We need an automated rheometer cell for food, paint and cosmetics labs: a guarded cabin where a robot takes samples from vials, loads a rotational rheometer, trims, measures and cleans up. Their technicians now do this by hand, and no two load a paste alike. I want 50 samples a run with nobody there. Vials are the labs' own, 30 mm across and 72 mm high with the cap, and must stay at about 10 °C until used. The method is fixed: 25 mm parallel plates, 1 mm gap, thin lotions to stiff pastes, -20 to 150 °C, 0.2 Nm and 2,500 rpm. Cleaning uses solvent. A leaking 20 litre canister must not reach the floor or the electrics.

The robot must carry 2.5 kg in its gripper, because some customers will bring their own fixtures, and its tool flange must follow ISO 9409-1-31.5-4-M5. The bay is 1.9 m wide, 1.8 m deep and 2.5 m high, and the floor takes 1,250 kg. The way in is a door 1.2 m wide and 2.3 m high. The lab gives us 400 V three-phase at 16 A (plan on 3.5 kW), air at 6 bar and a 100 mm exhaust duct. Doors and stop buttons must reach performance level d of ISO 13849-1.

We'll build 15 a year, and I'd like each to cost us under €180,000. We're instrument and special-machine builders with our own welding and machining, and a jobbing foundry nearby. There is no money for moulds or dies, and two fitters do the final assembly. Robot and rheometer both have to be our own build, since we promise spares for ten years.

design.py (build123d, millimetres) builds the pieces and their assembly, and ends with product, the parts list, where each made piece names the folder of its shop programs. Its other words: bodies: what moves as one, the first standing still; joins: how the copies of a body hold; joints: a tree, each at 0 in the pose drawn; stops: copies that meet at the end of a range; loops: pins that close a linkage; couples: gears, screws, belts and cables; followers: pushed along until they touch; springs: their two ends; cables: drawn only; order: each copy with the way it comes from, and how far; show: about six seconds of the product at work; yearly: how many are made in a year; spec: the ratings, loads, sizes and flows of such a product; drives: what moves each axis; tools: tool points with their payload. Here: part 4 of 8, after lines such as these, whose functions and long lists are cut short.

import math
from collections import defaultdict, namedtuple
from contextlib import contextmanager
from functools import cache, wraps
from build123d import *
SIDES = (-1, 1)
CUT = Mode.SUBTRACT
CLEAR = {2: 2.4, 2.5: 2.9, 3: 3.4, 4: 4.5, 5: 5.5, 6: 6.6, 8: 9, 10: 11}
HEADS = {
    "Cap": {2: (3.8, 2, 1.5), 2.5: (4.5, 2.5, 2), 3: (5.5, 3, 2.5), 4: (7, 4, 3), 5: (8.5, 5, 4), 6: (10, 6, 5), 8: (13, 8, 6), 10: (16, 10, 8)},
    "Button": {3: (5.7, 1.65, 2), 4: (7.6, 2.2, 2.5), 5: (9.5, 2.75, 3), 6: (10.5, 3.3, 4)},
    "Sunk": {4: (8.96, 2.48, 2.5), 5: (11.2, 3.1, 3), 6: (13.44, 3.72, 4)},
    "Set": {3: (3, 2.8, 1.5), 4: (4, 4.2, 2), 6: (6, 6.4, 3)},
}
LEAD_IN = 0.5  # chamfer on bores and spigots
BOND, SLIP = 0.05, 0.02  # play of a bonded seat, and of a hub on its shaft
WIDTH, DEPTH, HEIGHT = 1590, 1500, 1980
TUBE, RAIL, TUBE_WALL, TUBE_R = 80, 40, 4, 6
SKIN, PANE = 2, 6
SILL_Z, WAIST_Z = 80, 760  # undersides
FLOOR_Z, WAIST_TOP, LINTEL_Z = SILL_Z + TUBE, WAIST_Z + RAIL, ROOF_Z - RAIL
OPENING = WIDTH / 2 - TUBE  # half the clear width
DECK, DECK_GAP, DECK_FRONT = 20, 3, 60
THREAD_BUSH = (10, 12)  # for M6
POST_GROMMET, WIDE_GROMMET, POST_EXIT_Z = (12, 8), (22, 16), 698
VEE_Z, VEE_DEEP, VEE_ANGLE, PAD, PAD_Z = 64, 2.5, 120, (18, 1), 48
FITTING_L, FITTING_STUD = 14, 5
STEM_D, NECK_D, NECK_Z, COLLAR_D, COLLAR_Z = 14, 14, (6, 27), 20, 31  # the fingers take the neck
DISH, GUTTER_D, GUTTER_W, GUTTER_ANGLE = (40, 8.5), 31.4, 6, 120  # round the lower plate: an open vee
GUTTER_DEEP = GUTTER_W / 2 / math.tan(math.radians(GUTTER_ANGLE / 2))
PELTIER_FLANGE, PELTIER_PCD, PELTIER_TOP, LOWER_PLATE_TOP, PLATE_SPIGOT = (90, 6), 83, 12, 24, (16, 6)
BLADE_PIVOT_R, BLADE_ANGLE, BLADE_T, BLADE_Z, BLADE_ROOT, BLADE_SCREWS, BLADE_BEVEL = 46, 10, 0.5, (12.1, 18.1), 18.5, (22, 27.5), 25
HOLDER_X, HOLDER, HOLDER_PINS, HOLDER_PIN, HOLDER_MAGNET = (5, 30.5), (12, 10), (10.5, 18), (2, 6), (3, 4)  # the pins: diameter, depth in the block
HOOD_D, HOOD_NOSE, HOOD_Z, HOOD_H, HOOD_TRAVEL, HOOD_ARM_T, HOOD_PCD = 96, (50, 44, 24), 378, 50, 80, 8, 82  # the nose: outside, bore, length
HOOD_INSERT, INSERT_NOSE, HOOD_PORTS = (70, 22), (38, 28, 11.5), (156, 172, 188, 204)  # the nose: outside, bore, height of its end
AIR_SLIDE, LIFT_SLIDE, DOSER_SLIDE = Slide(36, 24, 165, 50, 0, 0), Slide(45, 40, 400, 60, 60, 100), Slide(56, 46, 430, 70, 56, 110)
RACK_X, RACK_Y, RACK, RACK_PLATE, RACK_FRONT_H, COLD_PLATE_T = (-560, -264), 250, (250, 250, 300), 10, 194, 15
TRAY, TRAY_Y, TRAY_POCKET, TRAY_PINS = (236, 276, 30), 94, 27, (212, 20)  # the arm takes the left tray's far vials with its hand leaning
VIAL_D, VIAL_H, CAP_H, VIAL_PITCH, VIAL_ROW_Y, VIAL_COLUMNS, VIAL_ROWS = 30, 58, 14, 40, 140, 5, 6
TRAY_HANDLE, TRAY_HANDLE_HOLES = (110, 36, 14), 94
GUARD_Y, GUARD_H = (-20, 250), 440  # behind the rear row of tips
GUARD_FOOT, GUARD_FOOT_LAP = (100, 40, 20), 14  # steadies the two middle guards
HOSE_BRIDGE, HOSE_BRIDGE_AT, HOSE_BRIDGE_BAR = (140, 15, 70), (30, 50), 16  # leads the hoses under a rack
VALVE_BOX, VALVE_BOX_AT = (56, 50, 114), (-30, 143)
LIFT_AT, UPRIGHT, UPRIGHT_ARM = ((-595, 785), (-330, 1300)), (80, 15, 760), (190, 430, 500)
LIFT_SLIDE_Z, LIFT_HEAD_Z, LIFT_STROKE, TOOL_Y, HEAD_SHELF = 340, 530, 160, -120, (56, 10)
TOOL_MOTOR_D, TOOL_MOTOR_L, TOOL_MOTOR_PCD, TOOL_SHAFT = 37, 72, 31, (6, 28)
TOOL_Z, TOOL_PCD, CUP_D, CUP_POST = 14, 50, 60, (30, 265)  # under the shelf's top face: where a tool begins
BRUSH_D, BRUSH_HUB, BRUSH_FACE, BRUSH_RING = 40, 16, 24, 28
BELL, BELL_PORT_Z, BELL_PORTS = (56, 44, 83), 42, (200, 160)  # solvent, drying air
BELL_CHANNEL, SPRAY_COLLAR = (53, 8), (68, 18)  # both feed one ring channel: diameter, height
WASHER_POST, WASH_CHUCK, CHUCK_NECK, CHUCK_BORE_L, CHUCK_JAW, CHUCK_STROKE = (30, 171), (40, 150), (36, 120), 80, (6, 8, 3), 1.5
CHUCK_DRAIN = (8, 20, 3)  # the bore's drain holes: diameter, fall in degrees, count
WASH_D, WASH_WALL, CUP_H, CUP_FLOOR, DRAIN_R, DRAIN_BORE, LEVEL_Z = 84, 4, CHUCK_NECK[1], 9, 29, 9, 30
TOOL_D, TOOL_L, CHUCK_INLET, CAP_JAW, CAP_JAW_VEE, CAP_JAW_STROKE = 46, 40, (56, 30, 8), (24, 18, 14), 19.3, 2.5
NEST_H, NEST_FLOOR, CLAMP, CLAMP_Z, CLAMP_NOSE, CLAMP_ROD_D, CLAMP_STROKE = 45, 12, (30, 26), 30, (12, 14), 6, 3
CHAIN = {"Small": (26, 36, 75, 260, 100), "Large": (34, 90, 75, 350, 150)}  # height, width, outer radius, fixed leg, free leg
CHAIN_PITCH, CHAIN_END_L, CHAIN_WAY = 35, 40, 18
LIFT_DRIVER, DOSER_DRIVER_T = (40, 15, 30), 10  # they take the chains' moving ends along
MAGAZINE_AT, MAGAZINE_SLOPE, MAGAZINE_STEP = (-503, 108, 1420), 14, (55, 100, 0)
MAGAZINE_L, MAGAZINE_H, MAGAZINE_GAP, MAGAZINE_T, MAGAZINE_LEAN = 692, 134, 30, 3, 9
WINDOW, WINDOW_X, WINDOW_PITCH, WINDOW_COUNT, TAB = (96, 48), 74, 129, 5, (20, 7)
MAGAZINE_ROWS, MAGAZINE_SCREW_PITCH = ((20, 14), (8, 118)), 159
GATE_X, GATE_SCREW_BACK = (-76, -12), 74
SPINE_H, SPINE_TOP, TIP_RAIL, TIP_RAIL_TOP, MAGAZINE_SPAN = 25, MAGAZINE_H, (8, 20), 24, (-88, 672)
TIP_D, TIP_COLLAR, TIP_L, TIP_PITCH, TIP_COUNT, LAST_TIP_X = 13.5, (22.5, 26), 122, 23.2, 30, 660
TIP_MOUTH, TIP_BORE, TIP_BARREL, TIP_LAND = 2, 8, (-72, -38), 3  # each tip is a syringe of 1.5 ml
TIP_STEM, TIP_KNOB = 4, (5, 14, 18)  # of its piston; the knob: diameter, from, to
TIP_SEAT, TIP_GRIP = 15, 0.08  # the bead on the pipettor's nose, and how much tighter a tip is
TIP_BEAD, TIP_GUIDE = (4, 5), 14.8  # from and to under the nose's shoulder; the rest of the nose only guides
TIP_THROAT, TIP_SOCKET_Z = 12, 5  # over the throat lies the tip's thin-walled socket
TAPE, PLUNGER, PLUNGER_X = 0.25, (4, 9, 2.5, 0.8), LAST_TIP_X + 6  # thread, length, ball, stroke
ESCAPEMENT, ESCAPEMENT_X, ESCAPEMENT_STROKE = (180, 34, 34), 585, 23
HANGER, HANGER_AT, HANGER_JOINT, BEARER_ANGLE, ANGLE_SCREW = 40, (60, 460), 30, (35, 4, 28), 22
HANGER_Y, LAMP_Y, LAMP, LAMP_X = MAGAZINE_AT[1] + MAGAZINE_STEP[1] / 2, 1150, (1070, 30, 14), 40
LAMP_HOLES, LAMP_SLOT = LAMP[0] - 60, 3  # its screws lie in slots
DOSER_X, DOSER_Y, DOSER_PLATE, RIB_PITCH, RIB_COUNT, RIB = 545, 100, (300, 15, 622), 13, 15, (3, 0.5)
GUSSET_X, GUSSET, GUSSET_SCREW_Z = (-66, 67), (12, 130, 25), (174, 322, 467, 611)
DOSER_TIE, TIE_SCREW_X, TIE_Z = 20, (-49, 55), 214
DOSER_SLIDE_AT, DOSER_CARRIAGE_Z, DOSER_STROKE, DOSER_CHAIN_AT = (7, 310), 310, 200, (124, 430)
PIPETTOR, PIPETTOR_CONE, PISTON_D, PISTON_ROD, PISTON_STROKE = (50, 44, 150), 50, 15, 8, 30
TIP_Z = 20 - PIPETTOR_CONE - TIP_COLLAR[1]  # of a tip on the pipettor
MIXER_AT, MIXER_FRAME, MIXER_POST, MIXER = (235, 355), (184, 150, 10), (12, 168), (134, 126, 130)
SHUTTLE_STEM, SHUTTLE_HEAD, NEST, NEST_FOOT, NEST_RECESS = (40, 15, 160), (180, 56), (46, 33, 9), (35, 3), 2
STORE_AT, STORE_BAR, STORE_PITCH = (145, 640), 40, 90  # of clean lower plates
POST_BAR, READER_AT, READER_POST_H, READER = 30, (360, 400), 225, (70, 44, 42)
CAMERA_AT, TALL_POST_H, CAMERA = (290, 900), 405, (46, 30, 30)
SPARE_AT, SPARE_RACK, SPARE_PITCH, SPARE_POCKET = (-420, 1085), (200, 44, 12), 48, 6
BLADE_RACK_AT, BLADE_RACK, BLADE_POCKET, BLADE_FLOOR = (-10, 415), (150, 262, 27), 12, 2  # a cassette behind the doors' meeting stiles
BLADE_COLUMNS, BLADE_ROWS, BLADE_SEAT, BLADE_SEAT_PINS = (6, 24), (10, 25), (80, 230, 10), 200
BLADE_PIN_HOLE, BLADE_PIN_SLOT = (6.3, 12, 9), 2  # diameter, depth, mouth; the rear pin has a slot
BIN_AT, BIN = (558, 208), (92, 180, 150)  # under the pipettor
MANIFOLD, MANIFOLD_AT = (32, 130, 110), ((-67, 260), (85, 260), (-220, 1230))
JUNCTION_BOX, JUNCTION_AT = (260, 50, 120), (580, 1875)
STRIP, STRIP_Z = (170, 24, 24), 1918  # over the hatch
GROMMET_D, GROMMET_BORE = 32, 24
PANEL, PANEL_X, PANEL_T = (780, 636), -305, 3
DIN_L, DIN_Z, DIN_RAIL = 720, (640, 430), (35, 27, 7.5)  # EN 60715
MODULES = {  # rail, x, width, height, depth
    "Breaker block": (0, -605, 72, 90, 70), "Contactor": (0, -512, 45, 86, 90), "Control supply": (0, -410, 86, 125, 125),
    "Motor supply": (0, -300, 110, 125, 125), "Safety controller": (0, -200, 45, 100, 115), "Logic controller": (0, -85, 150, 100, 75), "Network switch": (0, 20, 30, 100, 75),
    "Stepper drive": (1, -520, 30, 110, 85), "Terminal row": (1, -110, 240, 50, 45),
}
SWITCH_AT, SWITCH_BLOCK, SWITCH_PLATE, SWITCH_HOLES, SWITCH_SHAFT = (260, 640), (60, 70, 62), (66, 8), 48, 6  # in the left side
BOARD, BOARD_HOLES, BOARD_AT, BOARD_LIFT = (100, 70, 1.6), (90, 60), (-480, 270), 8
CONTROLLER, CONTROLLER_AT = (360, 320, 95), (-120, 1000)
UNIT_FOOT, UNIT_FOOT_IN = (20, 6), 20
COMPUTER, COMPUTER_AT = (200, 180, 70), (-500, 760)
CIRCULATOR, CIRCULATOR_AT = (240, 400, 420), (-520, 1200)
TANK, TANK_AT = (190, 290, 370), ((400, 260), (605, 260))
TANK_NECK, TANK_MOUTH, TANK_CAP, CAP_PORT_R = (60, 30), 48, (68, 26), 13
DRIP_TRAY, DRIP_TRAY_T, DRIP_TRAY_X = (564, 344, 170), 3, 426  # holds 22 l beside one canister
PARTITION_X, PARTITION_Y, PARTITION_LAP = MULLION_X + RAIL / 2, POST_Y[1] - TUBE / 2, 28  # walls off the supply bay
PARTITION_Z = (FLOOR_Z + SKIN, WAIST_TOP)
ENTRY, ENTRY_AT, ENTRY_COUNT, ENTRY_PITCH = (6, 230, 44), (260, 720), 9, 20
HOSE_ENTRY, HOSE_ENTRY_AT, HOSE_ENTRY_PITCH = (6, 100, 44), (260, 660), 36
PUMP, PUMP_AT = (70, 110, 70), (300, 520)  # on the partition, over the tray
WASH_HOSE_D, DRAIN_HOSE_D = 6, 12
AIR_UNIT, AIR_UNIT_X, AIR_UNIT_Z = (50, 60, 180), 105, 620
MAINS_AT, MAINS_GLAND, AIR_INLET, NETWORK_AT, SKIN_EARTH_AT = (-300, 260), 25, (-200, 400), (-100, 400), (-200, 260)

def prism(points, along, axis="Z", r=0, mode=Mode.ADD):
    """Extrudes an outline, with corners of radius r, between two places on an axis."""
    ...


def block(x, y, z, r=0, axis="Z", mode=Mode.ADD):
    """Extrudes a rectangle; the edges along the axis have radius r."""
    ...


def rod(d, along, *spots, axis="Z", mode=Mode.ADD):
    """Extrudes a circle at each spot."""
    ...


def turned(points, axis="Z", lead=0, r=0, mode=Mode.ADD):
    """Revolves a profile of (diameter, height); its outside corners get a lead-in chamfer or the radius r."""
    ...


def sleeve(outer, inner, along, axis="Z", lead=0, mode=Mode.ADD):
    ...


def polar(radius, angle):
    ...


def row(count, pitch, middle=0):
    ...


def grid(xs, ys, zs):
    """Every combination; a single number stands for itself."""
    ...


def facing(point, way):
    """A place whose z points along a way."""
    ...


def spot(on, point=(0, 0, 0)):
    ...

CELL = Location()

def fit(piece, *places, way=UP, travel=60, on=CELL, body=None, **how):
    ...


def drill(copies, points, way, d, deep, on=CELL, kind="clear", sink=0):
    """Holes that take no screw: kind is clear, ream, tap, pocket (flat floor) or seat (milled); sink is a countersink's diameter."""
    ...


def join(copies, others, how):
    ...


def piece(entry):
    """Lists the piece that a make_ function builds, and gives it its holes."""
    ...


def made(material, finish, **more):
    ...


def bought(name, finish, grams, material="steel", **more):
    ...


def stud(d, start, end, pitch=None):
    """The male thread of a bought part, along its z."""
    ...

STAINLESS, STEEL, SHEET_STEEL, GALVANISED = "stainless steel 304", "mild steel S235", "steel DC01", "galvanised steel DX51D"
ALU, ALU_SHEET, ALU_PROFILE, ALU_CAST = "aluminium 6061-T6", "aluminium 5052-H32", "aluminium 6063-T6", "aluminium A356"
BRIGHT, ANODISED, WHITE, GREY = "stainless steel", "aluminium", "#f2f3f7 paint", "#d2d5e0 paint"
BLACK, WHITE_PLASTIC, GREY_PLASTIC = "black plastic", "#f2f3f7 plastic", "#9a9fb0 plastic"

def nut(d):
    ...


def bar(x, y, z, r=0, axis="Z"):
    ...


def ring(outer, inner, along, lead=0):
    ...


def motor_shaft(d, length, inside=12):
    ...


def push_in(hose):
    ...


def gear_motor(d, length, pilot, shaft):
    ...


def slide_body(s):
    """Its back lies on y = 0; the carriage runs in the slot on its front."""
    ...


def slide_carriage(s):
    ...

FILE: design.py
@bought("Peltier hood insert, insulated and water cooled, -50 to 200 C, 48 V 2 A, with Pt100, thermal fuse and a purge gas inlet", "nickel", 420, "copper")
def make_hood_insert():
    """Tempers the upper plate, and the dry air that it blows round the gap."""
    (d, high), (outer, bore, end) = HOOD_INSERT, INSERT_NOSE
    with BuildPart() as insert:
        turned([(bore, end), (outer, end), (outer, HOOD_H - high), (d, HOOD_H - high), (d, HOOD_H), (bore, HOOD_H)])
    return insert.part


# ---- Cooled vial racks
@made(ALU, ANODISED)
def make_rack_side():
    return bar(RACK_PLATE, (RACK_PLATE, RACK[1]), (0, RACK[2] - COLD_PLATE_T))


@made(ALU, ANODISED)
def make_rack_front():
    return bar(RACK[0], (0, RACK_PLATE), (RACK[2] - RACK_FRONT_H, RACK[2]))


@bought("liquid cold plate 250 x 360 x 15", ANODISED, 3400, "aluminium")
def make_cold_plate():
    return bar(RACK[0], (RACK_PLATE, TRAY_Y + TRAY[1]), (-COLD_PLATE_T, 0))


@piece({"bought": "ISO2338 6x20", "finish": "bright steel"})
def make_tray_pin():
    with BuildPart() as pin:
        rod(6, (0, 20))
    return pin.part


def vial_spots(columns):
    xs = row(VIAL_COLUMNS, VIAL_PITCH)
    return [(xs[k], y) for k in columns for y in row(VIAL_ROWS, VIAL_PITCH, VIAL_ROW_Y)]


@made(ALU, "#3d4566 anodised aluminium")
def make_vial_tray():
    """A solid block, which carries the cold up round each vial."""
    with BuildPart() as tray:
        block(TRAY[0], (0, TRAY[1]), (0, TRAY[2]), r=4)
        rod(VIAL_D + 0.6, (TRAY[2] - TRAY_POCKET, TRAY[2]), *vial_spots(range(VIAL_COLUMNS)), mode=CUT)
    return tray.part


@bought("bow handle 110, two holes for M5", BLACK, 25, "PA6-GF30")
def make_tray_handle():
    wide, out, high = TRAY_HANDLE
    with BuildPart() as handle:
        prism([(-wide / 2, 0), (-wide / 2, 8 - out), (0, -out), (wide / 2, 8 - out), (wide / 2, 0), (wide / 2 - 16, 0), (wide / 2 - 16, 16 - out), (0, 10 - out), (16 - wide / 2, 16 - out), (16 - wide / 2, 0)], high, r=2)
    return handle.part


def vial():
    neck = VIAL_D - 6
    with BuildPart() as glass:
        turned([(0, 0), (VIAL_D, 0), (VIAL_D, VIAL_H - 3), (neck, VIAL_H), (neck, VIAL_H + CAP_H - 2), (neck - 4, VIAL_H + CAP_H - 2), (neck - 4, VIAL_H - 2), (VIAL_D - 3, VIAL_H - 5), (VIAL_D - 3, 2), (0, 2)])
    return glass.part


VIAL_NECK = stud(VIAL_D - 6, VIAL_H + CAP_H - 2, VIAL_H, 3)


@bought("screw-neck vial 30 ml, amber", "#d9962e plastic", 24, "glass", threads=VIAL_NECK)
def make_amber_vial():
    return vial()


@bought("screw-neck vial 30 ml, frosted", "#e4dfc8 plastic", 24, "glass", threads=VIAL_NECK)
def make_pale_vial():
    return vial()


@bought("screw cap 24 for vials", "#cfd4e8 plastic", 4, "PP", threads=[{**VIAL_NECK[0], "male": False}])
def make_vial_cap():
    top = VIAL_H + CAP_H
    with BuildPart() as cap:
        turned([(VIAL_D - 6, VIAL_H + 1), (VIAL_D, VIAL_H + 1), (VIAL_D, top - 1), (VIAL_D - 2, top), (0, top), (0, top - 2), (VIAL_D - 6, top - 2)])
    return cap.part


@made("acrylic", "clear")
def make_rack_guard():
    return bar(PANE, GUARD_Y, (0, GUARD_H), r=8, axis="X")


@made(ALU, ANODISED)
def make_guard_foot():
    (wide, deep, high), between = GUARD_FOOT, RACK_X[1] - RACK_X[0] - RACK[0] - PANE
    with BuildPart() as foot:
        block(wide, (GUARD_FOOT_LAP - deep, GUARD_FOOT_LAP), (0, high), r=3)
        for x in row(2, between):
            block((x - PANE / 2 - 0.5, x + PANE / 2 + 0.5), (0, deep), (0, high), mode=CUT)
    return foot.part


@made(ALU, "black paint")
def make_hose_bridge():
    (wide, t, high), bar_w = HOSE_BRIDGE, HOSE_BRIDGE_BAR
    with BuildPart() as bridge:
        block(wide, t, (0, high), r=2, axis="Y")
        block(wide - 2 * bar_w, t, (-high, high - bar_w), r=6, axis="Y", mode=CUT)
    return bridge.part


@bought("coolant valve block with sensor terminals, 24 V 5 W", "#4c557c paint", 650, "aluminium")
def make_valve_box():
    return bar(VALVE_BOX[0], (-VALVE_BOX[1], 0), VALVE_BOX[2], r=3)


@bought("bulkhead hose coupling, M10 x 1.5, for 6 mm hose", BLACK, 22, "PA6", threads=stud(10, 0, -RACK_PLATE))
def make_hose_coupling():
    with BuildPart() as coupling:
        turned([(0, -RACK_PLATE), (10, -RACK_PLATE), (10, 0), (22, 0), (22, 8), (18, 10), (18, 30), (0, 30)])
        rod(14, (0, 34), (0, 20), axis="Y")
    return coupling.part


def screw_in_socket():
    with BuildPart() as socket:
        turned([(0, -RACK_PLATE), (8, -RACK_PLATE), (8, 0), (20, 0), (20, 6), (13, 8), (13, 30), (0, 30)])
    return socket.part


@bought("Pt100 probe, screw-in M8, with plug", WHITE_PLASTIC, 15, "PA6", threads=stud(8, 0, -RACK_PLATE))
def make_rack_probe():  # in the cold plate, under the vials
    return screw_in_socket()


@bought("panel socket M8, four poles, with plug", WHITE_PLASTIC, 15, "PA6", threads=stud(8, 0, -RACK_PLATE))
def make_probe_socket():
    return screw_in_socket()


# ---- Washer and decapper
@made(ALU, "#6d7699 paint")
def make_lift_upright():
    (wide, t, high), (reach, low, top) = UPRIGHT, UPRIGHT_ARM
    with BuildPart() as upright:
        prism([(-wide / 2, 0), (wide / 2, 0), (wide / 2, high), (-wide / 2, high), (-wide / 2, top), (-reach, top), (-reach, low), (-wide / 2, low)], t, "Y", r=3)
    return upright.part


LIFT_SLIDE_NAME = "electric slide with stepper motor, brake and absolute encoder, 48 V 2 A, stroke 160, 150 N"


@bought(LIFT_SLIDE_NAME, ANODISED, 2600, "aluminium")
def make_lift_slide():
    return slide_body(LIFT_SLIDE)


@bought(LIFT_SLIDE_NAME, ANODISED, 130, "aluminium")
def make_lift_slide_carriage():
    return slide_carriage(LIFT_SLIDE)


@made(ALU, ANODISED)
def make_tool_shelf():
    with BuildPart() as shelf:
        block(HEAD_SHELF[0], (TOOL_Y - HEAD_SHELF[0] / 2, -LIFT_SLIDE.deep - 1), (-HEAD_SHELF[1], 0), r=4)
        rod(12.4, (-HEAD_SHELF[1], 0), (0, TOOL_Y), mode=CUT)
    return shelf.part


TOOL_MOTOR = "gear motor 37 with encoder, 24 V 1 A, 2 N m, 120 rpm"


@bought(TOOL_MOTOR, "bright steel", 300)
def make_tool_motor():
    return gear_motor(TOOL_MOTOR_D, TOOL_MOTOR_L, 12, TOOL_SHAFT[0])


@bought(TOOL_MOTOR, "bright steel", 8.5)
def make_tool_motor_shaft():
    return motor_shaft(*TOOL_SHAFT)


@bought("face brush 40 with a longer ring of bristles, hub with bore 6", ANODISED, 45, "PA6")
def make_wash_brush():
    """Its face scrubs a plate; its ring goes round the rim and into the gutter."""
    bore, inner, outer = TOOL_SHAFT[0] + SLIP, GUTTER_D - GUTTER_W, GUTTER_D + GUTTER_W
    bristles = [(outer, BRUSH_HUB), (outer, BRUSH_RING), (GUTTER_D, BRUSH_RING + GUTTER_DEEP), (inner, BRUSH_RING), (inner, BRUSH_FACE), (0, BRUSH_FACE)]
    with BuildPart() as brush:
        turned([(bore, 0), (BRUSH_D, 0), (BRUSH_D, BRUSH_HUB), *bristles, (0, TOOL_SHAFT[1] - TOOL_Z), (bore, TOOL_SHAFT[1] - TOOL_Z)])
    return brush.part


BELL_GROOVES = [(BELL_CHANNEL[0], row(2, BELL_CHANNEL[1], BELL_PORT_Z - HEAD_SHELF[1]))]


def splash_bell_blank():
    return ring(*BELL[:2], (0, BELL[2]), 0.3)


@made("stainless steel 316", BRIGHT)
def make_splash_bell():
    """Its jets leave under the brush. With the head 22 above where it scrubs, and the bell still in the cup, they play on the plate and swirl round its gutter:
    first solvent, then air, which blows channel and gutter empty and dries them."""
    blank = splash_bell_blank()
    with BuildPart() as bell:
        add(blank)
        for d, along in BELL_GROOVES:
            sleeve(SPRAY_COLLAR[0], d, along, mode=CUT)
    return bell.part


@made("stainless steel 316", BRIGHT)
def make_spray_collar():
    """Welded round both rims, it closes the bell's ring channel."""
    return ring(SPRAY_COLLAR[0], BELL[0] + BOND, SPRAY_COLLAR[1], 0.3)


CAP_CHUCK = "rotary air chuck 46, a pneumatic cylinder with two serrated vee jaws, spring return, stroke 2.5 a jaw, 100 N at 6 bar, with a standing air inlet"


@bought(CAP_CHUCK, ANODISED, 110, "aluminium")
def make_cap_chuck():
    bore, neck, shoulder = TOOL_SHAFT[0] + SLIP, CHUCK_INLET[1], HEAD_SHELF[1] + CHUCK_INLET[2] + 0.1
    with BuildPart() as chuck:
        turned([(bore, HEAD_SHELF[1] + 2), (neck, HEAD_SHELF[1] + 2), (neck, shoulder), (TOOL_D, shoulder), (TOOL_D, TOOL_L), (0, TOOL_L), (0, TOOL_SHAFT[1]), (bore, TOOL_SHAFT[1])])
        for side in SIDES:  # jaw guides
            block((side * 11, side * TOOL_D), 8.1, (TOOL_L - 5, TOOL_L), mode=CUT)
    return chuck.part


@bought(CAP_CHUCK, "black paint", 35, "aluminium")
def make_cap_chuck_inlet():
    return ring(CHUCK_INLET[0], CHUCK_INLET[1] + 0.1, (0, CHUCK_INLET[2]), LEAD_IN)


@bought(CAP_CHUCK, "bright steel", 16)
def make_cap_chuck_jaw():
    (back, wide, high), apex = CAP_JAW, CAP_JAW_VEE
    front = apex - wide / 2 / math.tan(math.radians(VEE_ANGLE / 2))
    with BuildPart() as jaw:
        prism([(front, -wide / 2), (back, -wide / 2), (back, wide / 2), (front, wide / 2), (apex, 0)], (0.1, high))
        block((front, back - 2), 8, (-4.9, 0.1))
    return jaw.part


@made(ALU, "#6d7699 paint")
def make_cup_post():
    with BuildPart() as post:
        rod(CUP_POST[0], (0, CUP_POST[1]))
    return post.part


@made(ALU, "#6d7699 paint")
def make_washer_post():
    with BuildPart() as post:
        rod(WASHER_POST[0], (0, WASHER_POST[1]))
    return post.part


WASH_CHUCK_NAME = "air clamp chuck, sealed, stainless, drained bore 16 x 80, spring return, 170 N at 6 bar, stud M10"
CHUCK_JAW_AT = (PLATE_SPIGOT[0] / 2 + 0.3, 0, WASH_CHUCK[1] - PLATE_SPIGOT[1])


@bought(WASH_CHUCK_NAME, BRIGHT, 950, "stainless steel 316", threads=stud(10, 0, -12))
def make_wash_chuck():
    """Clamps the spigot of a lower plate, or of an upper plate that stands face up with its stem in the bore. Its crowned top sheds the spray,
    the plate's shoulder shuts the bore, and what still drips into it runs out into the cup, above the level probe."""
    (d, high), (neck, neck_l), bore, (x, _, z) = WASH_CHUCK, CHUCK_NECK, PLATE_SPIGOT[0], CHUCK_JAW_AT
    (hole, fall, count), floor = CHUCK_DRAIN, high - CHUCK_BORE_L
    top = [(neck, high - 2.5), (COLLAR_D + 4, high), (bore + 2, high), (bore, high - 1)]
    with BuildPart() as chuck:
        turned([(0, -12), (10, -12), (10, 0), (d, 0), (d, high - neck_l), (neck, high - neck_l), *top, (bore, floor), (0, floor + 2)])
        block((0, x + CHUCK_JAW[0]), CHUCK_JAW[1] + 0.1, (z - 0.05, z + CHUCK_JAW[2] + 0.05), mode=CUT)
        with Locations(*[Pos(0, 0, floor + hole / 2) * Rot(0, 0, 360 * k / count) * Rot(0, 90 + fall, 0) * Pos(0, 0, neck / 2 + 2) for k in range(count)]):
            Cylinder(hole / 2, neck - 4, mode=CUT)
    return chuck.part


@bought(WASH_CHUCK_NAME, "bright steel", 1.5, "stainless steel 316")
def make_wash_chuck_jaw():
    return bar((0, CHUCK_JAW[0]), CHUCK_JAW[1], (0, CHUCK_JAW[2]))


@made("stainless steel 316", BRIGHT)
def make_wash_cup():
    """Its rim is level with the chuck, so that the fingers come in from the side; the plates stand clear of what drains away."""
    neck, bore = CHUCK_NECK[0] + BOND, WASH_D - 2 * WASH_WALL
    with BuildPart() as pot:
        turned([(neck, 0), (WASH_D, 0), (WASH_D, CUP_H), (bore, CUP_H), (bore, CUP_FLOOR), (neck, CUP_FLOOR)], lead=LEAD_IN)
    return pot.part


@bought("push-in fitting M12 for 12 mm tube, bore 9, thread with sealant", BRIGHT, 24, "stainless steel 316", threads=stud(12, 0, -CUP_FLOOR))
def make_drain_fitting():  # passes 2 l/min before the level probe is wet
    with BuildPart() as fitting:
        turned([(DRAIN_BORE, -CUP_FLOOR), (12, -CUP_FLOOR), (12, 0), (DRAIN_HOSE_D + 5, 0), (DRAIN_HOSE_D + 5, FITTING_L + 6), (DRAIN_HOSE_D, FITTING_L + 6), (DRAIN_HOSE_D, 3), (DRAIN_BORE, 3)])
    return fitting.part


@bought("optical level switch M6, 24 V, thread with sealant", BRIGHT, 8, "stainless steel 316", threads=stud(6, 0, -8))
def make_level_probe():  # stops the pump
    with BuildPart() as probe:
        turned([(0, -8), (6, -8), (6, 0), (10, 0), (10, FITTING_L), (0, FITTING_L)])
    return probe.part


@bought("push-in fitting M5 for 6 mm tube with non-return valve, thread with sealant", BRIGHT, 6, "stainless steel 316", threads=stud(5, 0, -FITTING_STUD))
def make_solvent_fitting():
    return push_in(6)


@made(ALU, ANODISED)
def make_vial_nest():
    with BuildPart() as nest:
        turned([(0, 0), (CUP_D, 0), (CUP_D, NEST_H), (VIAL_D + 0.4, NEST_H), (VIAL_D + 0.4, NEST_FLOOR), (0, NEST_FLOOR)], lead=LEAD_IN)
    return nest.part


CLAMP_NAME = "screw-in air clamp cylinder with urethane pad, spring return, bore 20, stroke 3, 170 N at 6 bar"


@bought(CLAMP_NAME, ANODISED, 55, "aluminium", threads=stud(CLAMP_NOSE[0], 0, -CLAMP_NOSE[1]))
def make_vial_clamp():
    (d, length), (thread, nose), bore = CLAMP, CLAMP_NOSE, CLAMP_ROD_D + 0.1
    with BuildPart() as case:
        turned([(bore, -nose), (thread, -nose), (thread, 0), (d, 0), (d, length), (0, length), (0, 10), (bore, 10)])
    return case.part


@bought(CLAMP_NAME, "bright steel", 5)
def make_vial_clamp_rod():
    with BuildPart() as pad:
        rod(CLAMP_ROD_D, (-CLAMP_NOSE[1], 10))
    return pad.part


def cable_chain(size):
    """Two side bands and their cross bars; the fixed leg's back lies on x = 0. It is drawn rigid."""
    high, wide, r, fixed, free = CHAIN[size]
    bars = [Pos(x, 0, z) for x, top, count in ((2, fixed, fixed // CHAIN_PITCH), (2 * r - 2, fixed, free // CHAIN_PITCH)) for z in row(count, CHAIN_PITCH, top - count * CHAIN_PITCH / 2)]
    bars += [Pos(r, 0, fixed) * Rot(0, -angle, 0) * Pos(r - 2.5, 0, 0) for angle in row(7, 180 / 7, 90)]
    with BuildPart() as chain:
        with BuildSketch(Plane.XZ):
            with Locations((r, fixed)):
                Circle(r)
                Circle(r - high, mode=CUT)
                Rectangle(2 * r, r, align=(Align.CENTER, Align.MAX), mode=CUT)
            Rectangle(high, fixed, align=(Align.MIN, Align.MIN))
            with Locations((2 * r, fixed)):
                Rectangle(high, free, align=(Align.MAX, Align.MAX))
        extrude(amount=wide / 2, both=True)
        block(4 * r, wide - 12, (30, 2 * fixed), mode=CUT)
        block((4, high), wide - 12, (0, 30), mode=CUT)
        with Locations(*bars):
            Box(4, wide - 6, 14)
    return chain.part


@bought("cable chain 26 x 36, radius 62, with its fixed bracket", BLACK, 230, "PA6-GF30")
def make_small_cable_chain():
    return cable_chain("Small")


@bought("cable chain 34 x 90, radius 58, with its fixed bracket", BLACK, 520, "PA6-GF30")
def make_large_cable_chain():
    return cable_chain("Large")


def chain_end(size, foot=0):
    high, wide, *_ = CHAIN[size]
    with BuildPart() as bracket:
        block(high, (-wide / 2 - foot, wide / 2), CHAIN_END_L)
        block(CHAIN_WAY, wide - 12, CHAIN_END_L, mode=CUT)
    return bracket.part


@bought("moving end bracket with strain relief for a cable chain 26 x 36", "black paint", 45, "aluminium")
def make_small_chain_end():
    return chain_end("Small", 4)


@bought("moving end bracket with strain relief for a cable chain 34 x 90", "black paint", 120, "aluminium")
def make_large_chain_end():
    return chain_end("Large")


@made(ALU, ANODISED)
def make_lift_driver():
    return bar(*LIFT_DRIVER)


# ---- Tip magazines: x runs down the slope from the side plate's lower corner
def leaning(x, z, angle):
    """A four-sided outline whose ends lean back from square."""
    (x0, x1), (z0, z1), shift = x, z, math.tan(math.radians(angle))
    return [(x0, z0), (x1, z0), (x1 - shift * (z1 - z0), z1), (x0 - shift * (z1 - z0), z1)]


@made(ALU_SHEET, ANODISED)
def make_magazine_side():
    low = (MAGAZINE_H - WINDOW[1]) / 2
    with BuildPart() as side:
        prism(leaning((0, MAGAZINE_L), (0, MAGAZINE_H), MAGAZINE_LEAN), MAGAZINE_T, "Y", r=4)
        for k in range(WINDOW_COUNT):
            x = WINDOW_X + k * WINDOW_PITCH + WINDOW[1] / 2 * math.tan(math.radians(MAGAZINE_SLOPE))
            prism(leaning((x - WINDOW[0] / 2, x + WINDOW[0] / 2), (low, low + WINDOW[1]), MAGAZINE_SLOPE), MAGAZINE_T, "Y", r=3, mode=CUT)
        with Locations(*[(x + (k + 0.5) * MAGAZINE_SCREW_PITCH, 0, z) for x, z in MAGAZINE_ROWS for k in range(WINDOW_COUNT - 1)]):
            Box(TAB[0], MAGAZINE_T, TAB[1], mode=CUT)
    return side.part


@made(ALU_SHEET, ANODISED)
def make_magazine_gate():
    with BuildPart() as gate:
        prism(leaning(GATE_X, (0, MAGAZINE_H), MAGAZINE_LEAN), MAGAZINE_T, "Y", r=4)
        prism(leaning((GATE_X[1] - 26, GATE_X[1] + 10), (38, MAGAZINE_H - 24), MAGAZINE_LEAN), MAGAZINE_T, "Y", r=6, mode=CUT)
    return gate.part


@made(ALU, "#3d4566 paint")
def make_magazine_spine():
    return bar(MAGAZINE_SPAN, MAGAZINE_GAP, (SPINE_TOP - SPINE_H, SPINE_TOP))


@made(ALU, "#3d4566 paint")
def make_tip_rail():
    return bar((GATE_X[0], MAGAZINE_SPAN[1]), TIP_RAIL[0], (TIP_RAIL_TOP - TIP_RAIL[1], TIP_RAIL_TOP))


@bought("slide tape 8 x 0.25, PTFE-coated glass fabric, self-adhesive", WHITE_PLASTIC, 3, "glass fibre")
def make_slide_tape():  # the tips run on it from a slope of 6 degrees
    return bar((GATE_X[0], MAGAZINE_SPAN[1]), TIP_RAIL[0], (TIP_RAIL_TOP, TIP_RAIL_TOP + TAPE))


@bought("ball plunger M4 x 9, slot, steel, 4 to 9 N", "blackened steel", 0.7, threads=stud(PLUNGER[0], 0, -PLUNGER[1]))
def make_tip_plunger():
    """A pair holds the row back while the arm draws the first tip through."""
    d, length, ball, stroke = PLUNGER
    with BuildPart() as plunger:
        rod(d, (-length, 0))
        block(d, 0.6, (-length, 0.7 - length), mode=CUT)
        with Locations((0, 0, stroke - ball / 2)):
            Sphere(ball / 2)
    return plunger.part


def pipette_tip():
    (collar, high), (low, top) = TIP_COLLAR, TIP_BARREL
    socket = [(TIP_SEAT + 1, high), (TIP_SEAT - TIP_GRIP, high - 2), (TIP_SEAT - TIP_GRIP, TIP_SOCKET_Z)]
    bore = [*socket, (TIP_THROAT, TIP_SOCKET_Z - 1), (TIP_THROAT, top + 4), (TIP_BORE, top), (TIP_BORE, low), (TIP_MOUTH, -TIP_L)]
    with BuildPart() as tip:
        turned([(TIP_MOUTH + 1.5, -TIP_L), (TIP_D, -TIP_L / 3), (TIP_D, 0), (collar, 0), (collar, 3), (TIP_D + 3, 4), (TIP_D + 3, high), *bore])
    return tip.part


def tip_piston(play):
    """Its nose fills the tip down to the mouth, so that no air lies between it and the sample."""
    low, (knob, neck, top) = TIP_BARREL[0], TIP_KNOB
    with BuildPart() as piston:
        turned([(0, -TIP_L), (TIP_MOUTH - play, -TIP_L), (TIP_BORE - play, low), (TIP_BORE - play, low + TIP_LAND), (TIP_STEM, low + TIP_LAND), (TIP_STEM, neck), (knob, neck), (knob, top - 1), (TIP_STEM - 1, top), (0, top)])
    return piston.part


@bought("positive-displacement tip 1.5 ml with its piston", "#dfe3f2 plastic", 7, "PP", prop=True)
def make_pipette_tip():
    barrel, piston = pipette_tip(), tip_piston(-0.2)
    with BuildPart() as tip:
        add([barrel, piston])
    return tip.part


MOUNTED_TIP = "positive-displacement tip 1.5 ml with its piston, on the doser's cone"


@bought(MOUNTED_TIP, "#dfe3f2 plastic", 5, "PP")
def make_mounted_tip():
    return pipette_tip()


@bought(MOUNTED_TIP, WHITE_PLASTIC, 2, "HDPE")
def make_tip_piston():
    return tip_piston(BOND)


ESCAPEMENT_NAME = "air cylinder escapement, spring return, bore 12, stroke 23, 55 N at 6 bar"


@bought(ESCAPEMENT_NAME, "black paint", 480, "aluminium")
def make_escapement():
    with BuildPart() as case:
        block((0, ESCAPEMENT[0]), ESCAPEMENT[1], (0, ESCAPEMENT[2]), r=2, axis="X")
        block((MAGAZINE_L - ESCAPEMENT_X - 4, ESCAPEMENT[0]), 10.1, (0, 6), mode=CUT)
    return case.part


@bought(ESCAPEMENT_NAME, ANODISED, 260, "aluminium")
def make_escapement_finger():
    start, stop = MAGAZINE_L - ESCAPEMENT_X - 4, LAST_TIP_X + TIP_COLLAR[0] / 2 - ESCAPEMENT_X
    with BuildPart() as finger:
        block((start, ESCAPEMENT[0]), ESCAPEMENT[1] - 6, (-42, -0.1), r=2, axis="X")
        block((start, start + 50), 10, (-1, 5.9))
        block((stop + 1, start + 4), 12, (-42, -32))
        block((stop, stop + 6), 12, (TIP_RAIL_TOP - SPINE_TOP + 0.5, -32))
    return finger.part


def magazine_place(k=0):
    return Pos(*MAGAZINE_AT) * Rot(0, MAGAZINE_SLOPE, 0) * Pos(*(k * v for v in MAGAZINE_STEP))


def hanger_foot(k):
    x, y, z = spot(magazine_place(), (HANGER_AT[k], MAGAZINE_STEP[1] / 2, SPINE_TOP + HANGER + HANGER_JOINT))
    return x, y, z + HANGER_JOINT


def hanger(k):
    return bar(HANGER, HANGER, (0, LINTEL_Z - hanger_foot(k)[2]))


@bought("pivot joint for 40 mm bars, with clamp screw and stud M8", ANODISED, 270, "die-cast aluminium", threads=stud(8, HANGER_JOINT, HANGER_JOINT + 12))
def make_hanger_joint():
    wide = HANGER - 2
    with BuildPart() as knuckle:
        block(wide, wide, (0, HANGER_JOINT))
        with Locations(Rot(0, MAGAZINE_SLOPE, 0)):
            Box(wide, wide, HANGER_JOINT, align=(Align.CENTER, Align.CENTER, Align.MAX))
        rod(HANGER, HANGER, axis="Y")
        rod(16, HANGER + 6, axis="Y")  # clamp screw and nut
        prism([polar(3.5, 60 * k) for k in range(6)], (-HANGER, 1 - HANGER / 2), "Y", mode=CUT)
        rod(8, (HANGER_JOINT, HANGER_JOINT + 12))
    return knuckle.part


@made(ALU, ANODISED)
def make_short_hanger():
    return hanger(0)


@made(ALU, ANODISED)
def make_long_hanger():
    return hanger(1)


@made(ALU, "#3d4566 paint")
def make_magazine_bearer():
    return bar(HANGER, MAGAZINE_STEP[1] + MAGAZINE_GAP - 1, (0, HANGER))


@made(ALU_PROFILE, ANODISED)
def make_bearer_angle():
    leg, t, length = BEARER_ANGLE
    with BuildPart() as angle:
        prism([(0, 0), (leg, 0), (leg, t), (t, t), (t, leg), (0, leg)], length, "Y")
    return angle.part


# ---- Doser
@made(ALU, ANODISED)
def make_doser_plate():
    wide, t, high = DOSER_PLATE
    with BuildPart() as plate:
        block(wide, (0, t), (0, high))
        with Locations(*[(RIB_PITCH * (k + 1) - wide / 2, 0, high / 2) for k in range(RIB_COUNT)]):
            Box(RIB[0], 2 * RIB[1], high, mode=CUT)
    return plate.part


@made(ALU, ANODISED)
def make_doser_gusset():
    t, foot, top = GUSSET
    with BuildPart() as gusset:
        prism([(0, 0), (foot, 0), (foot, 30), (top, DOSER_PLATE[2]), (0, DOSER_PLATE[2])], t, "X")
    return gusset.part


@made(ALU, ANODISED)
def make_doser_tie():
    """Stiffens the plate between the gussets."""
    return bar((GUSSET_X[0] + GUSSET[0] / 2 + 1, GUSSET_X[1] - GUSSET[0] / 2 - 1), (0, DOSER_TIE), DOSER_TIE)


DOSER_CHAIN_END = (DOSER_CHAIN_AT[0] - DOSER_SLIDE_AT[0], DOSER_CHAIN_AT[1] + CHAIN["Large"][3] - CHAIN["Large"][4] - CHAIN_END_L / 2)
PIPETTOR_SCREW_Z = DOSER_SLIDE_AT[1] + DOSER_CARRIAGE_Z + DOSER_SLIDE.carriage / 2


@made(ALU, ANODISED)
def make_doser_driver():
    (x, z), half, top = DOSER_CHAIN_END, PIPETTOR[0] / 2, PIPETTOR_SCREW_Z + 12
    right, low, high = x + CHAIN["Large"][1] / 2, z - CHAIN_END_L / 2, z + CHAIN_END_L / 2 - 2
    with BuildPart() as driver:
        prism([(-half, low), (right, low), (right, high), (half, high), (half, top), (-half, top)], (0, DOSER_DRIVER_T), "Y", r=4)
    return driver.part


DOSER_SLIDE_NAME = "electric slide with stepper motor, brake and absolute encoder, 48 V 3 A, stroke 200, 200 N"


@bought(DOSER_SLIDE_NAME, WHITE, 3600, "aluminium")
def make_doser_slide():
    return slide_body(DOSER_SLIDE)


@bought(DOSER_SLIDE_NAME, ANODISED, 180, "aluminium")
def make_doser_slide_carriage():
    return slide_carriage(DOSER_SLIDE)


PIPETTOR_NAME = "positive-displacement pipetting module with stepper motor, piston collet and tip ejector, 48 V 1 A"


@bought(PIPETTOR_NAME, ANODISED, 700, "aluminium")
def make_pipettor():
    (wide, deep, high), shoulder = PIPETTOR, 20 - PIPETTOR_CONE
    top, low = (shoulder - z for z in TIP_BEAD)
    bead = [(TIP_GUIDE, top + 0.5), (TIP_SEAT, top), (TIP_SEAT, low), (TIP_GUIDE, low - 0.5)]
    with BuildPart() as case:
        block(wide, deep, (0, high), r=4)
        turned([(0, 0), (TIP_D + 6, 0), (TIP_D + 6, shoulder), (TIP_GUIDE, shoulder), *bead, (TIP_GUIDE, 2 - PIPETTOR_CONE), (TIP_GUIDE - 2, -PIPETTOR_CONE), (0, -PIPETTOR_CONE)])
        rod(PISTON_D + 0.05, (0, PISTON_STROKE + 30), mode=CUT)
        rod(PISTON_ROD + 0.1, (-PIPETTOR_CONE, 0), mode=CUT)
    return case.part


@bought(PIPETTOR_NAME, "bright steel", 40)
def make_pipettor_piston():
    """Its collet snaps over the knob of the tip's own piston."""
    knob, neck, top = TIP_KNOB[0] + BOND, TIP_Z + TIP_KNOB[1], TIP_Z + TIP_KNOB[2]
    collet = [(0, top), (knob, top), (knob, neck), (TIP_STEM + 0.2, neck), (TIP_STEM + 0.2, neck - 1), (PISTON_ROD - 1, neck - 4)]
    with BuildPart() as piston:
        turned([*collet, (PISTON_ROD, neck - 4), (PISTON_ROD, 0), (PISTON_D, 0), (PISTON_D, 30), (0, 30)])
    return piston.part


# ---- Small stations
@made(ALU, ANODISED)
def make_mixer_base():
    return bar(*MIXER_FRAME[:2], (0, MIXER_FRAME[2]), r=4)


@made(ALU, "#3d4566 paint")
def make_mixer_top():
    with BuildPart() as top:
        block(*MIXER_FRAME[:2], (0, MIXER_FRAME[2]), r=4)
        rod(CUP_D, (0, MIXER_FRAME[2]), mode=CUT)
    return top.part


@made("stainless steel 303", BRIGHT)
def make_mixer_post():
    with BuildPart() as post:
        rod(MIXER_POST[0], (0, MIXER_POST[1]))
    return post.part


@bought("vortex mixer with vial cup, 24 V 20 W", "#8f97b8 plastic", 2900, "ABS")
def make_mixer():
    wide, deep, high = MIXER
    with BuildPart() as mixer:
        block(wide - 20, deep - 10, (0, 24), r=8)
        block(wide, deep, (24, high), r=10)
        chamfer(mixer.faces().sort_by(Axis.Z)[-1].edges(), 5)
        block(wide - 50, (-deep / 2, 1 - deep / 2), (32, high - 12), r=6, axis="Y", mode=CUT)  # panel
        block(56, (-deep / 2, 2 - deep / 2), (high - 26, high - 16))
        rod(22, (-deep / 2 - 10, 2 - deep / 2), (8, 48), (4, 76), axis="Y")  # knobs
        turned([(0, high), (40, high), (44, MIXER_POST[1] + 14), (VIAL_D + 1, MIXER_POST[1] + 14), (VIAL_D + 1, high + 16), (0, high + 16)])
    return mixer.part


@made(ALU, ANODISED)
def make_shuttle_stand():
    (stem, t, high), (wide, head) = SHUTTLE_STEM, SHUTTLE_HEAD
    right = [(stem / 2, 0), (stem / 2, high), (wide / 2, high), (wide / 2, high + head)]
    with BuildPart() as stand:
        prism(right + [(-x, z) for x, z in right[::-1]], (0, t), "Y", r=3)
    return stand.part


@made("acetal (POM)", BLACK)
def make_plate_nest():
    """Brings first the open vial under the pipettor, in its pocket, and then a lower plate, in the recess on top."""
    (d, high, floor), (foot, foot_h), recess, pocket = NEST, NEST_FOOT, DISH[0] + 0.3, VIAL_D + 0.4
    with BuildPart() as nest:
        turned([(0, 0), (foot, 0), (foot, foot_h), (d, foot_h), (d, high), (recess, high), (recess, high - NEST_RECESS), (pocket, high - NEST_RECESS), (pocket, floor), (0, floor)], lead=LEAD_IN)
    return nest.part


@made(ALU, ANODISED)
def make_plate_store():
    return bar(AIR_SLIDE.length, (-STORE_BAR, 0), (-STORE_BAR, 0))


def blade_spots(rows):
    return [(x, y) for y in rows for x in row(*BLADE_COLUMNS)]


BLADE_ROW_Y = row(*BLADE_ROWS)

@made("PA12", GREY)
def make_blade_rack():
    """A cassette that lifts off two pins. Sixty holders stand in it, one for each vial, each with its blade down in a closed well."""
    (wide, deep, t), (thick, high), play, (grip, out, bow) = BLADE_RACK, HOLDER, 0.3, TRAY_HANDLE
    heads, (hole, hole_deep, hole_mouth) = BLADE_T + HEADS["Cap"][2][1], BLADE_PIN_HOLE
    with BuildPart() as rack:
        block(wide, deep, (0, t), r=6)
        with Locations(*[(x, y + heads / 2, t) for x, y in blade_spots(BLADE_ROW_Y)]):
            Box(high + 2 * play, thick + heads + 2 * play, 2 * BLADE_POCKET, mode=CUT)
        with Locations(*[(x, y + (thick + heads) / 2 - play, t) for x, y in blade_spots(BLADE_ROW_Y)]):
            Box(high + 2 * play, heads + 4 * play, 2 * (t - BLADE_FLOOR), mode=CUT)
        chamfer([edge for mouth in rack.faces().sort_by(Axis.Z)[-1].inner_wires() for edge in mouth.edges()], 1.2)
        with BuildSketch():
            with Locations((0, BLADE_SEAT_PINS / 2)):
                SlotCenterToCenter(BLADE_PIN_SLOT, hole, rotation=90)
        extrude(amount=hole_deep, mode=CUT)
        chamfer(rack.faces().sort_by(Axis.Z)[0].inner_wires()[0].edges(), (hole_mouth - hole) / 2)
        block(grip, (-deep / 2 - out, -deep / 2 + 10), (0, bow), r=10)  # handle
        block(grip - 20, (-deep / 2 - out + 10, -deep / 2), (0, bow), r=4, mode=CUT)
    return rack.part


@made(ALU, ANODISED)
def make_cassette_seat():
    return bar(*BLADE_SEAT[:2], (0, BLADE_SEAT[2]), r=6)


@made(ALU, "#3d4566 paint")
def make_reader_post():
    return bar(POST_BAR, POST_BAR, (0, READER_POST_H))


@made(ALU, "#3d4566 paint")
def make_tall_post():
    return bar(POST_BAR, POST_BAR, (0, TALL_POST_H))


def imager(size):
    length, wide, high = size
    with BuildPart() as case:
        block(length, wide, (0, high), r=3)
        rod(high - 6, (length / 2, length / 2 + 14), (0, high / 2), axis="X")
        rod(high - 14, (length / 2 + 11, length / 2 + 14), (0, high / 2), axis="X", mode=CUT)
    return case.part


@bought("2D code reader, 24 V 4 W", WHITE, 260, "aluminium")
def make_code_reader():
    return imager(READER)


@bought("industrial camera with macro lens, 24 V 3 W", "black paint", 110, "aluminium")
def make_trim_camera():
    return imager(CAMERA)


@made("acetal (POM)", BLACK)
def make_spare_rack():
    return bar(*SPARE_RACK[:2], (0, SPARE_RACK[2]), r=4)


@bought("waste bin 2 l for tips", GREY_PLASTIC, 170, "PP")
def make_waste_bin():
    with BuildPart() as box:
        block(BIN[0], BIN[1], (0, BIN[2]), r=10)
        block(BIN[0] - 4, BIN[1] - 4, (2, BIN[2]), r=8, mode=CUT)
    return box.part


@bought("valve manifold, four 3/2 solenoid valves, 24 V 1 W each", "#dfe2ec plastic", 620, "aluminium")
def make_valve_manifold():
    wide, deep, high = MANIFOLD
    with BuildPart() as manifold:
        block(wide, deep, (0, high), r=2)
        with Locations(*grid(0, -deep / 2, row(3, 25, high / 2))):
            Box(wide, 4, 2, mode=CUT)
        rod(10, (-wide / 2 - 12, 0), *[(-deep / 2 + 14, z) for z in row(4, 25, high / 2)], axis="X")  # push-in fittings
    return manifold.part


@bought("sensor junction box, 24 V, twelve ports, with climate display", "#59628a paint", 1500, "aluminium")
def make_junction_box():
    wide, deep, high = JUNCTION_BOX
    left = 25 - wide / 2
    with BuildPart() as box:
        block(wide, (-deep, 0), high, r=6, axis="Y")
        block((left - 18, left + 18), (-deep - 14, -deep), high - 16, r=4, axis="Y")  # display unit
        block((left - 13, left + 13), (-deep - 14, -deep - 13), (4, 30), mode=CUT)
        rod(10, (-deep - 14, -deep - 13), (left, -14), (left, -36), axis="Y", mode=CUT)  # its keys
        rod(6, (-deep, 1.5 - deep), *[(x, z) for x, _, z in grid((15, 90), 0, (-40, -10))], axis="Y", mode=CUT)  # lid screws
    return box.part


@bought("sensor distributor strip, 24 V, eight ports", BLACK, 260, "PA6")
def make_distributor_strip():
    with BuildPart() as strip:
        block(STRIP[0], (-STRIP[1], 0), STRIP[2], r=3, axis="Y")
        rod(10, (-STRIP[1] - 8, -STRIP[1]), *[(x, 0) for x in row(8, 20)], axis="Y")
    return strip.part


@bought("LED light bar 1070, 24 V 18 W", WHITE_PLASTIC, 650, "PC")
def make_light_bar():
    with BuildPart() as lamp:
        block(*LAMP[:2], (-LAMP[2], 0), r=3)
        with BuildSketch():
            with Locations(*grid(row(2, LAMP_HOLES), 0, 0)):
                SlotCenterToCenter(LAMP_SLOT, CLEAR[4])
        extrude(amount=-LAMP[2], mode=CUT)
    return lamp.part


@bought("rubber grommet sleeve 32, bore 24, with raised rim", "black rubber", 14, "rubber EPDM")
def make_deck_grommet():
    with BuildPart() as grommet:
        turned([(GROMMET_BORE, -DECK), (GROMMET_D, -DECK), (GROMMET_D, 0), (GROMMET_D + 8, 0), (GROMMET_D + 4, 8), (GROMMET_BORE, 8)])
    return grommet.part


@bought("rubber bush 12, bore 8", "black rubber", 0.4, "rubber EPDM")
def make_post_grommet():
    return ring(*POST_GROMMET, (-TUBE_WALL, 0))


@bought("rubber bush 22, bore 16", "black rubber", 0.9, "rubber EPDM")
def make_wide_grommet():
    return ring(*WIDE_GROMMET, (-TUBE_WALL, 0))


# ---- Electrics and fluids in the lower compartments
@piece({"bought": "ISO4032 M6", "finish": BRIGHT})
def make_earth_nut():
    return nut(6)


@made(GALVANISED, "zinc steel")
def make_mounting_panel():
    return bar(PANEL[0], (0, PANEL_T), (0, PANEL[1]), r=4, axis="Y")


@bought("top-hat rail 35 x 7.5, 720 long", "zinc steel", 260)
def make_hat_rail():
    brim, crown, high = DIN_RAIL
    half = [(0, crown / 2), (1 - high, crown / 2), (1 - high, brim / 2), (-high, brim / 2), (-high, crown / 2 - 1), (-1, crown / 2 - 1)]
    with BuildPart() as rail:
        prism(half + [(y, -z) for y, z in half[::-1]], DIN_L, "X")
    return rail.part


def module(name):
    """A housing that snaps over the rail's brim, with a row of terminals above and below."""
    _, _, wide, high, deep = MODULES[name]
    brim, _, lift = DIN_RAIL
    with BuildPart() as case:
        block(wide, (-deep, -lift), high)
        for side in SIDES:
            block(wide, (-deep, 14 - deep), (side * (high / 2 - 14), side * high / 2), mode=CUT)
            prism([(-lift, side * (brim / 2 + 0.1)), (1 - lift, side * (brim / 2 + 0.1)), (1 - lift, side * (brim / 2 - 0.6)), (4 - lift, side * (brim / 2 + 0.1)), (4 - lift, side * (brim / 2 + 1.6)), (-lift, side * (brim / 2 + 1.6))], 20, "X")
    return case.part


@bought("main switch block for wall mounting, three poles and neutral, 400 V 25 A, terminals shrouded", GREY_PLASTIC, 250, "PA6 V0")
def make_main_switch():
    wide, high, deep = SWITCH_BLOCK
    with BuildPart() as switch:
        block(wide, high, (-deep, 0), r=4)
        rod(SWITCH_SHAFT + 0.4, (-20, 0), mode=CUT)
    return switch.part


SWITCH_HANDLE = "rotary handle for a main switch, two detents, takes three padlocks when off"


@bought(SWITCH_HANDLE, "yellow plastic", 35, "PA6")
def make_switch_plate():
    side, t = SWITCH_PLATE
    with BuildPart() as plate:
        block(side, side, (0, t), r=5)
        rod(SWITCH_SHAFT + 0.1, (0, t), mode=CUT)
    return plate.part


@bought(SWITCH_HANDLE, "#c0281e plastic", 30, "PA6")
def make_switch_knob():
    t = SWITCH_PLATE[1]
    with BuildPart() as knob:
        turned([(0, -18), (SWITCH_SHAFT, -18), (SWITCH_SHAFT, -SKIN / 2), (SWITCH_SHAFT + 4, -SKIN / 2), (SWITCH_SHAFT + 4, -0.05), (SWITCH_SHAFT, -0.05), (SWITCH_SHAFT, t), (SWITCH_HOLES, t), (SWITCH_HOLES, t + 8), (0, t + 8)])
        block(SWITCH_HOLES + 6, 12, (t + 8, t + 28), r=5)
        rod(8, 12, *[(x, t + 17) for x in row(3, 14)], axis="Y", mode=CUT)  # for the padlocks
    return knob.part


@bought("circuit breaker with RCD, three poles and neutral, 400 V 16 A", GREY_PLASTIC, 420, "PA6 V0")
def make_breaker_block():
    return module("Breaker block")


@bought("safety contactor, four poles and a mirror contact, 400 V 18 A, coil 24 V", GREY_PLASTIC, 380, "PA6 V0")
def make_contactor():
    return module("Contactor")


@bought("power supply for hat rail, 400 V to 24 V 20 A", GREY_PLASTIC, 1500, "PA6 V0")
def make_control_supply():
    return module("Control supply")


@bought("power supply for hat rail, 400 V to 48 V 20 A", GREY_PLASTIC, 1900, "PA6 V0")
def make_motor_supply():
    return module("Motor supply")


@bought("safety controller, 24 V, eight two-channel inputs", GREY_PLASTIC, 350, "PA6 V0")
def make_safety_controller():
    return module("Safety controller")


@bought("logic controller with 32 inputs and outputs, 24 V", GREY_PLASTIC, 700, "PA6 V0")
def make_logic_controller():
    return module("Logic controller")


@bought("Ethernet switch, eight ports, 24 V", GREY_PLASTIC, 220, "PA6 V0")
def make_network_switch():
    return module("Network switch")


@bought("stepper and DC motor drive, 48 V 4 A, with brake output", GREY_PLASTIC, 260, "PA6 V0")
def make_stepper_drive():
    return module("Stepper drive")


@bought("row of 40 terminal blocks with earth bar and eight fuses, 400 V 24 A", GREY_PLASTIC, 480, "PA6 V0")
def make_terminal_row():
    return module("Terminal row")


@made("FR4", "green")
def make_valve_board():
    with BuildPart() as board:
        block(*BOARD[:2], (0, BOARD[2]))
        rod(3.2, (0, BOARD[2]), *[(x, y) for x, y, _ in grid(row(2, BOARD_HOLES[0]), row(2, BOARD_HOLES[1]), 0)], mode=CUT)
    return board.part


@bought("spacer sleeve 6 x 3.2 x 8", WHITE_PLASTIC, 0.2, "PA6")
def make_board_spacer():
    return ring(6, 3.2, (0, BOARD_LIFT))


def unit_feet(size):
    return grid(row(2, size[0] - 2 * UNIT_FOOT_IN), row(2, size[1] - 2 * UNIT_FOOT_IN), 0)


def appliance(size):
    """A case on four tapped feet, with vent slots in its front."""
    wide, deep, high = size
    with BuildPart() as case:
        block(wide, deep, (UNIT_FOOT[1], high), r=6)
        rod(UNIT_FOOT[0], (0, UNIT_FOOT[1]), *[(x, y) for x, y, _ in unit_feet(size)])
        with Locations(*grid(row(6, wide / 10), -deep / 2, high / 2)):
            Box(5, 4, high / 2, mode=CUT)
    return case.part


@bought("six-axis servo controller with safe torque off and safely limited position, 400 V in, 325 V link, 8 A peak an axis, logic 24 V, seven brake outputs", "#3d4566 paint", 12000)
def make_arm_controller():
    return appliance(CONTROLLER)


@bought("industrial computer, 24 V 60 W", "#3d4566 paint", 2600, "aluminium")
def make_computer():
    return appliance(COMPUTER)


@bought("cooling circulator, 230 V 500 W", GREY, 24000)
def make_circulator():
    return appliance(CIRCULATOR)


@bought("canister 20 l with level switch, neck S60 x 6", WHITE_PLASTIC, 1000, "HDPE", threads=[{**stud(TANK_NECK[0], 0, 0, 6)[0], "from": [0, -TANK[1] / 4, TANK[2] + TANK_NECK[1]], "to": [0, -TANK[1] / 4, TANK[2]]}])
def make_tank():
    wide, deep, high = TANK
    with BuildPart() as tank:
        block(wide, deep, (0, high), r=25)
        chamfer(tank.faces().sort_by(Axis.Z)[-1].edges(), 15)
        rod(TANK_NECK[0], (high, high + TANK_NECK[1]), (0, -deep / 4))
        block(wide - 5, deep - 5, (2.5, high - 18), r=22, mode=CUT)
        rod(TANK_MOUTH, (high - 20, high + TANK_NECK[1]), (0, -deep / 4), mode=CUT)
    return tank.part


CAP_THREAD = [{**stud(TANK_NECK[0], 6 - TANK_CAP[1], 0, 6)[0], "male": False}]


def safety_cap(hose):
    """Seals on the neck's rim at z = 0 and round its hose; the canister breathes through the cartridge on top."""
    (d, high), neck = TANK_CAP, TANK_NECK[0]
    with BuildPart() as cap:
        turned([(neck, 6 - high), (d, 6 - high), (d, 6), (0, 6), (0, 0), (neck, 0)])
        rod(hose + 6, (6, 16), (-CAP_PORT_R, 0))
        rod(hose, (0, 16), (-CAP_PORT_R, 0), mode=CUT)
        rod(26, (6, 40), (CAP_PORT_R + 2, 0))
    return cap.part


@bought("safety cap S60 with a port for 6 mm tube and an air inlet valve", BLACK, 70, "PTFE and PP", threads=CAP_THREAD)
def make_solvent_cap():
    return safety_cap(WASH_HOSE_D)


@bought("safety cap S60 with a port for 12 mm tube and a charcoal exhaust filter", BLACK, 80, "PTFE and PP", threads=CAP_THREAD)
def make_waste_cap():
    return safety_cap(DRAIN_HOSE_D)


@made(GALVANISED, "zinc steel")
def make_partition():
    """Folded to a Z; its laps lie on the mullion and the right middle post, and its edges are sealed."""
    x, y, t, right = PARTITION_X, PARTITION_Y, SKIN, OPENING + PARTITION_LAP
    with BuildPart() as wall:
        with BuildSketch(Plane.XY.offset(PARTITION_Z[0])) as section:
            Polygon((x - PARTITION_LAP, TUBE), (x + t, TUBE), (x + t, y - t), (right, y - t), (right, y), (x, y), (x, TUBE + t), (x - PARTITION_LAP, TUBE + t), align=None)
            for radius, corners in ((t, [(x, TUBE + t), (x + t, y - t)]), (2 * t, [(x + t, TUBE), (x, y)])):
                fillet([v for v in section.vertices() if any(math.dist((v.X, v.Y), corner) < 0.01 for corner in corners)], radius)
        extrude(amount=PARTITION_Z[1] - PARTITION_Z[0])
        block((OPENING - 1, right), (0, DEPTH), (WAIST_Z - 1, PARTITION_Z[1]), mode=CUT)  # round the side rail
    return wall.part


def entry_plate(size):
    return bar(size[1], size[2], (0, size[0]), r=6)


@bought("membrane cable entry plate, IP65, for nine cables", GREY_PLASTIC, 65, "PA6 V0 and TPE")
def make_cable_entry():
    return entry_plate(ENTRY)


@bought("membrane entry plate, IP65, for two hoses", GREY_PLASTIC, 30, "PA6 V0 and TPE")
def make_hose_entry():
    return entry_plate(HOSE_ENTRY)


@bought("drip tray 564 x 344 x 170, 31 l", BLACK, 1400, "HDPE")
def make_drip_tray():
    wide, deep, high = DRIP_TRAY
    with BuildPart() as tray:
        block(wide, deep, (0, high), r=15)
        block(wide - 2 * DRIP_TRAY_T, deep - 2 * DRIP_TRAY_T, (DRIP_TRAY_T, high), r=15 - DRIP_TRAY_T, mode=CUT)
    return tray.part


@bought("diaphragm pump for solvents, 24 V 1.5 A, 1 l/min", BLACK, 600, "PP")
def make_wash_pump():
    wide, deep, high = PUMP
    with BuildPart() as pump:
        block(wide, deep, (0, 12), r=5)
        rod(high - 14, deep, (0, high / 2 + 2), axis="Y")
    return pump.part


@bought("air service unit: filter 0.01 um, dryer, regulator 6 bar, pressure switch, branch and dump valve 24 V", GREY_PLASTIC, 900, "aluminium")
def make_air_unit():
    wide, deep, high = AIR_UNIT
    with BuildPart() as unit:
        block((0, wide), deep, 60, r=4)
        rod(wide - 8, (-high * 0.6, high * 0.4), (wide / 2, 0))
    return unit.part


@bought("cable gland M25 for a 14 mm mains cord", GREY_PLASTIC, 22, "PA6", threads=stud(MAINS_GLAND, 0, -10, 1.5))
def make_mains_gland():
    with BuildPart() as gland:
        turned([(14, -10), (MAINS_GLAND, -10), (MAINS_GLAND, 0), (33, 0), (33, 22), (24, 28), (14, 28)])
    return gland.part


@bought("lock nut M25 x 1.5", GREY_PLASTIC, 3, "PA6", threads=[{"male": False, "d": MAINS_GLAND, "pitch": 1.5, "from": [0, 0, 0], "to": [0, 0, 6]}])
def make_gland_nut():
    return ring(33, MAINS_GLAND, (0, 6))


# ======================================================================== ASSEMBLY, STEP BY STEP
POSTS, SILLS, WAIST_RAILS, ROOF_RAILS, HANGER_RAILS, SIDE_STUDS, STAY_POSTS, BOARD_SOCKETS = ({} for _ in range(8))


def weld_bushes(tube_copy, points, way):
    """Threaded bushes lie flush in a wall that is too thin for an M6 thread."""
    drill(tube_copy, points, way, THREAD_BUSH[0], TUBE_WALL)
    bushes = fit("Thread bush", *(facing(p, way) for p in points), way=way, travel=20)
    drill(bushes[:1], points[:1], way, 6, THREAD_BUSH[1], kind="tap")
    join(bushes, tube_copy, "weld")


def line_hole(wall, points, way, name="Post grommet", on=CELL):
    """A hole for cables, with its rubber bush."""
    drill(wall, points, way, (POST_GROMMET if name == "Post grommet" else WIDE_GROMMET)[0], TUBE_WALL, on)
    join(fit(name, *(facing(p, way) for p in points), way=way, travel=20, on=on), wall, "press")
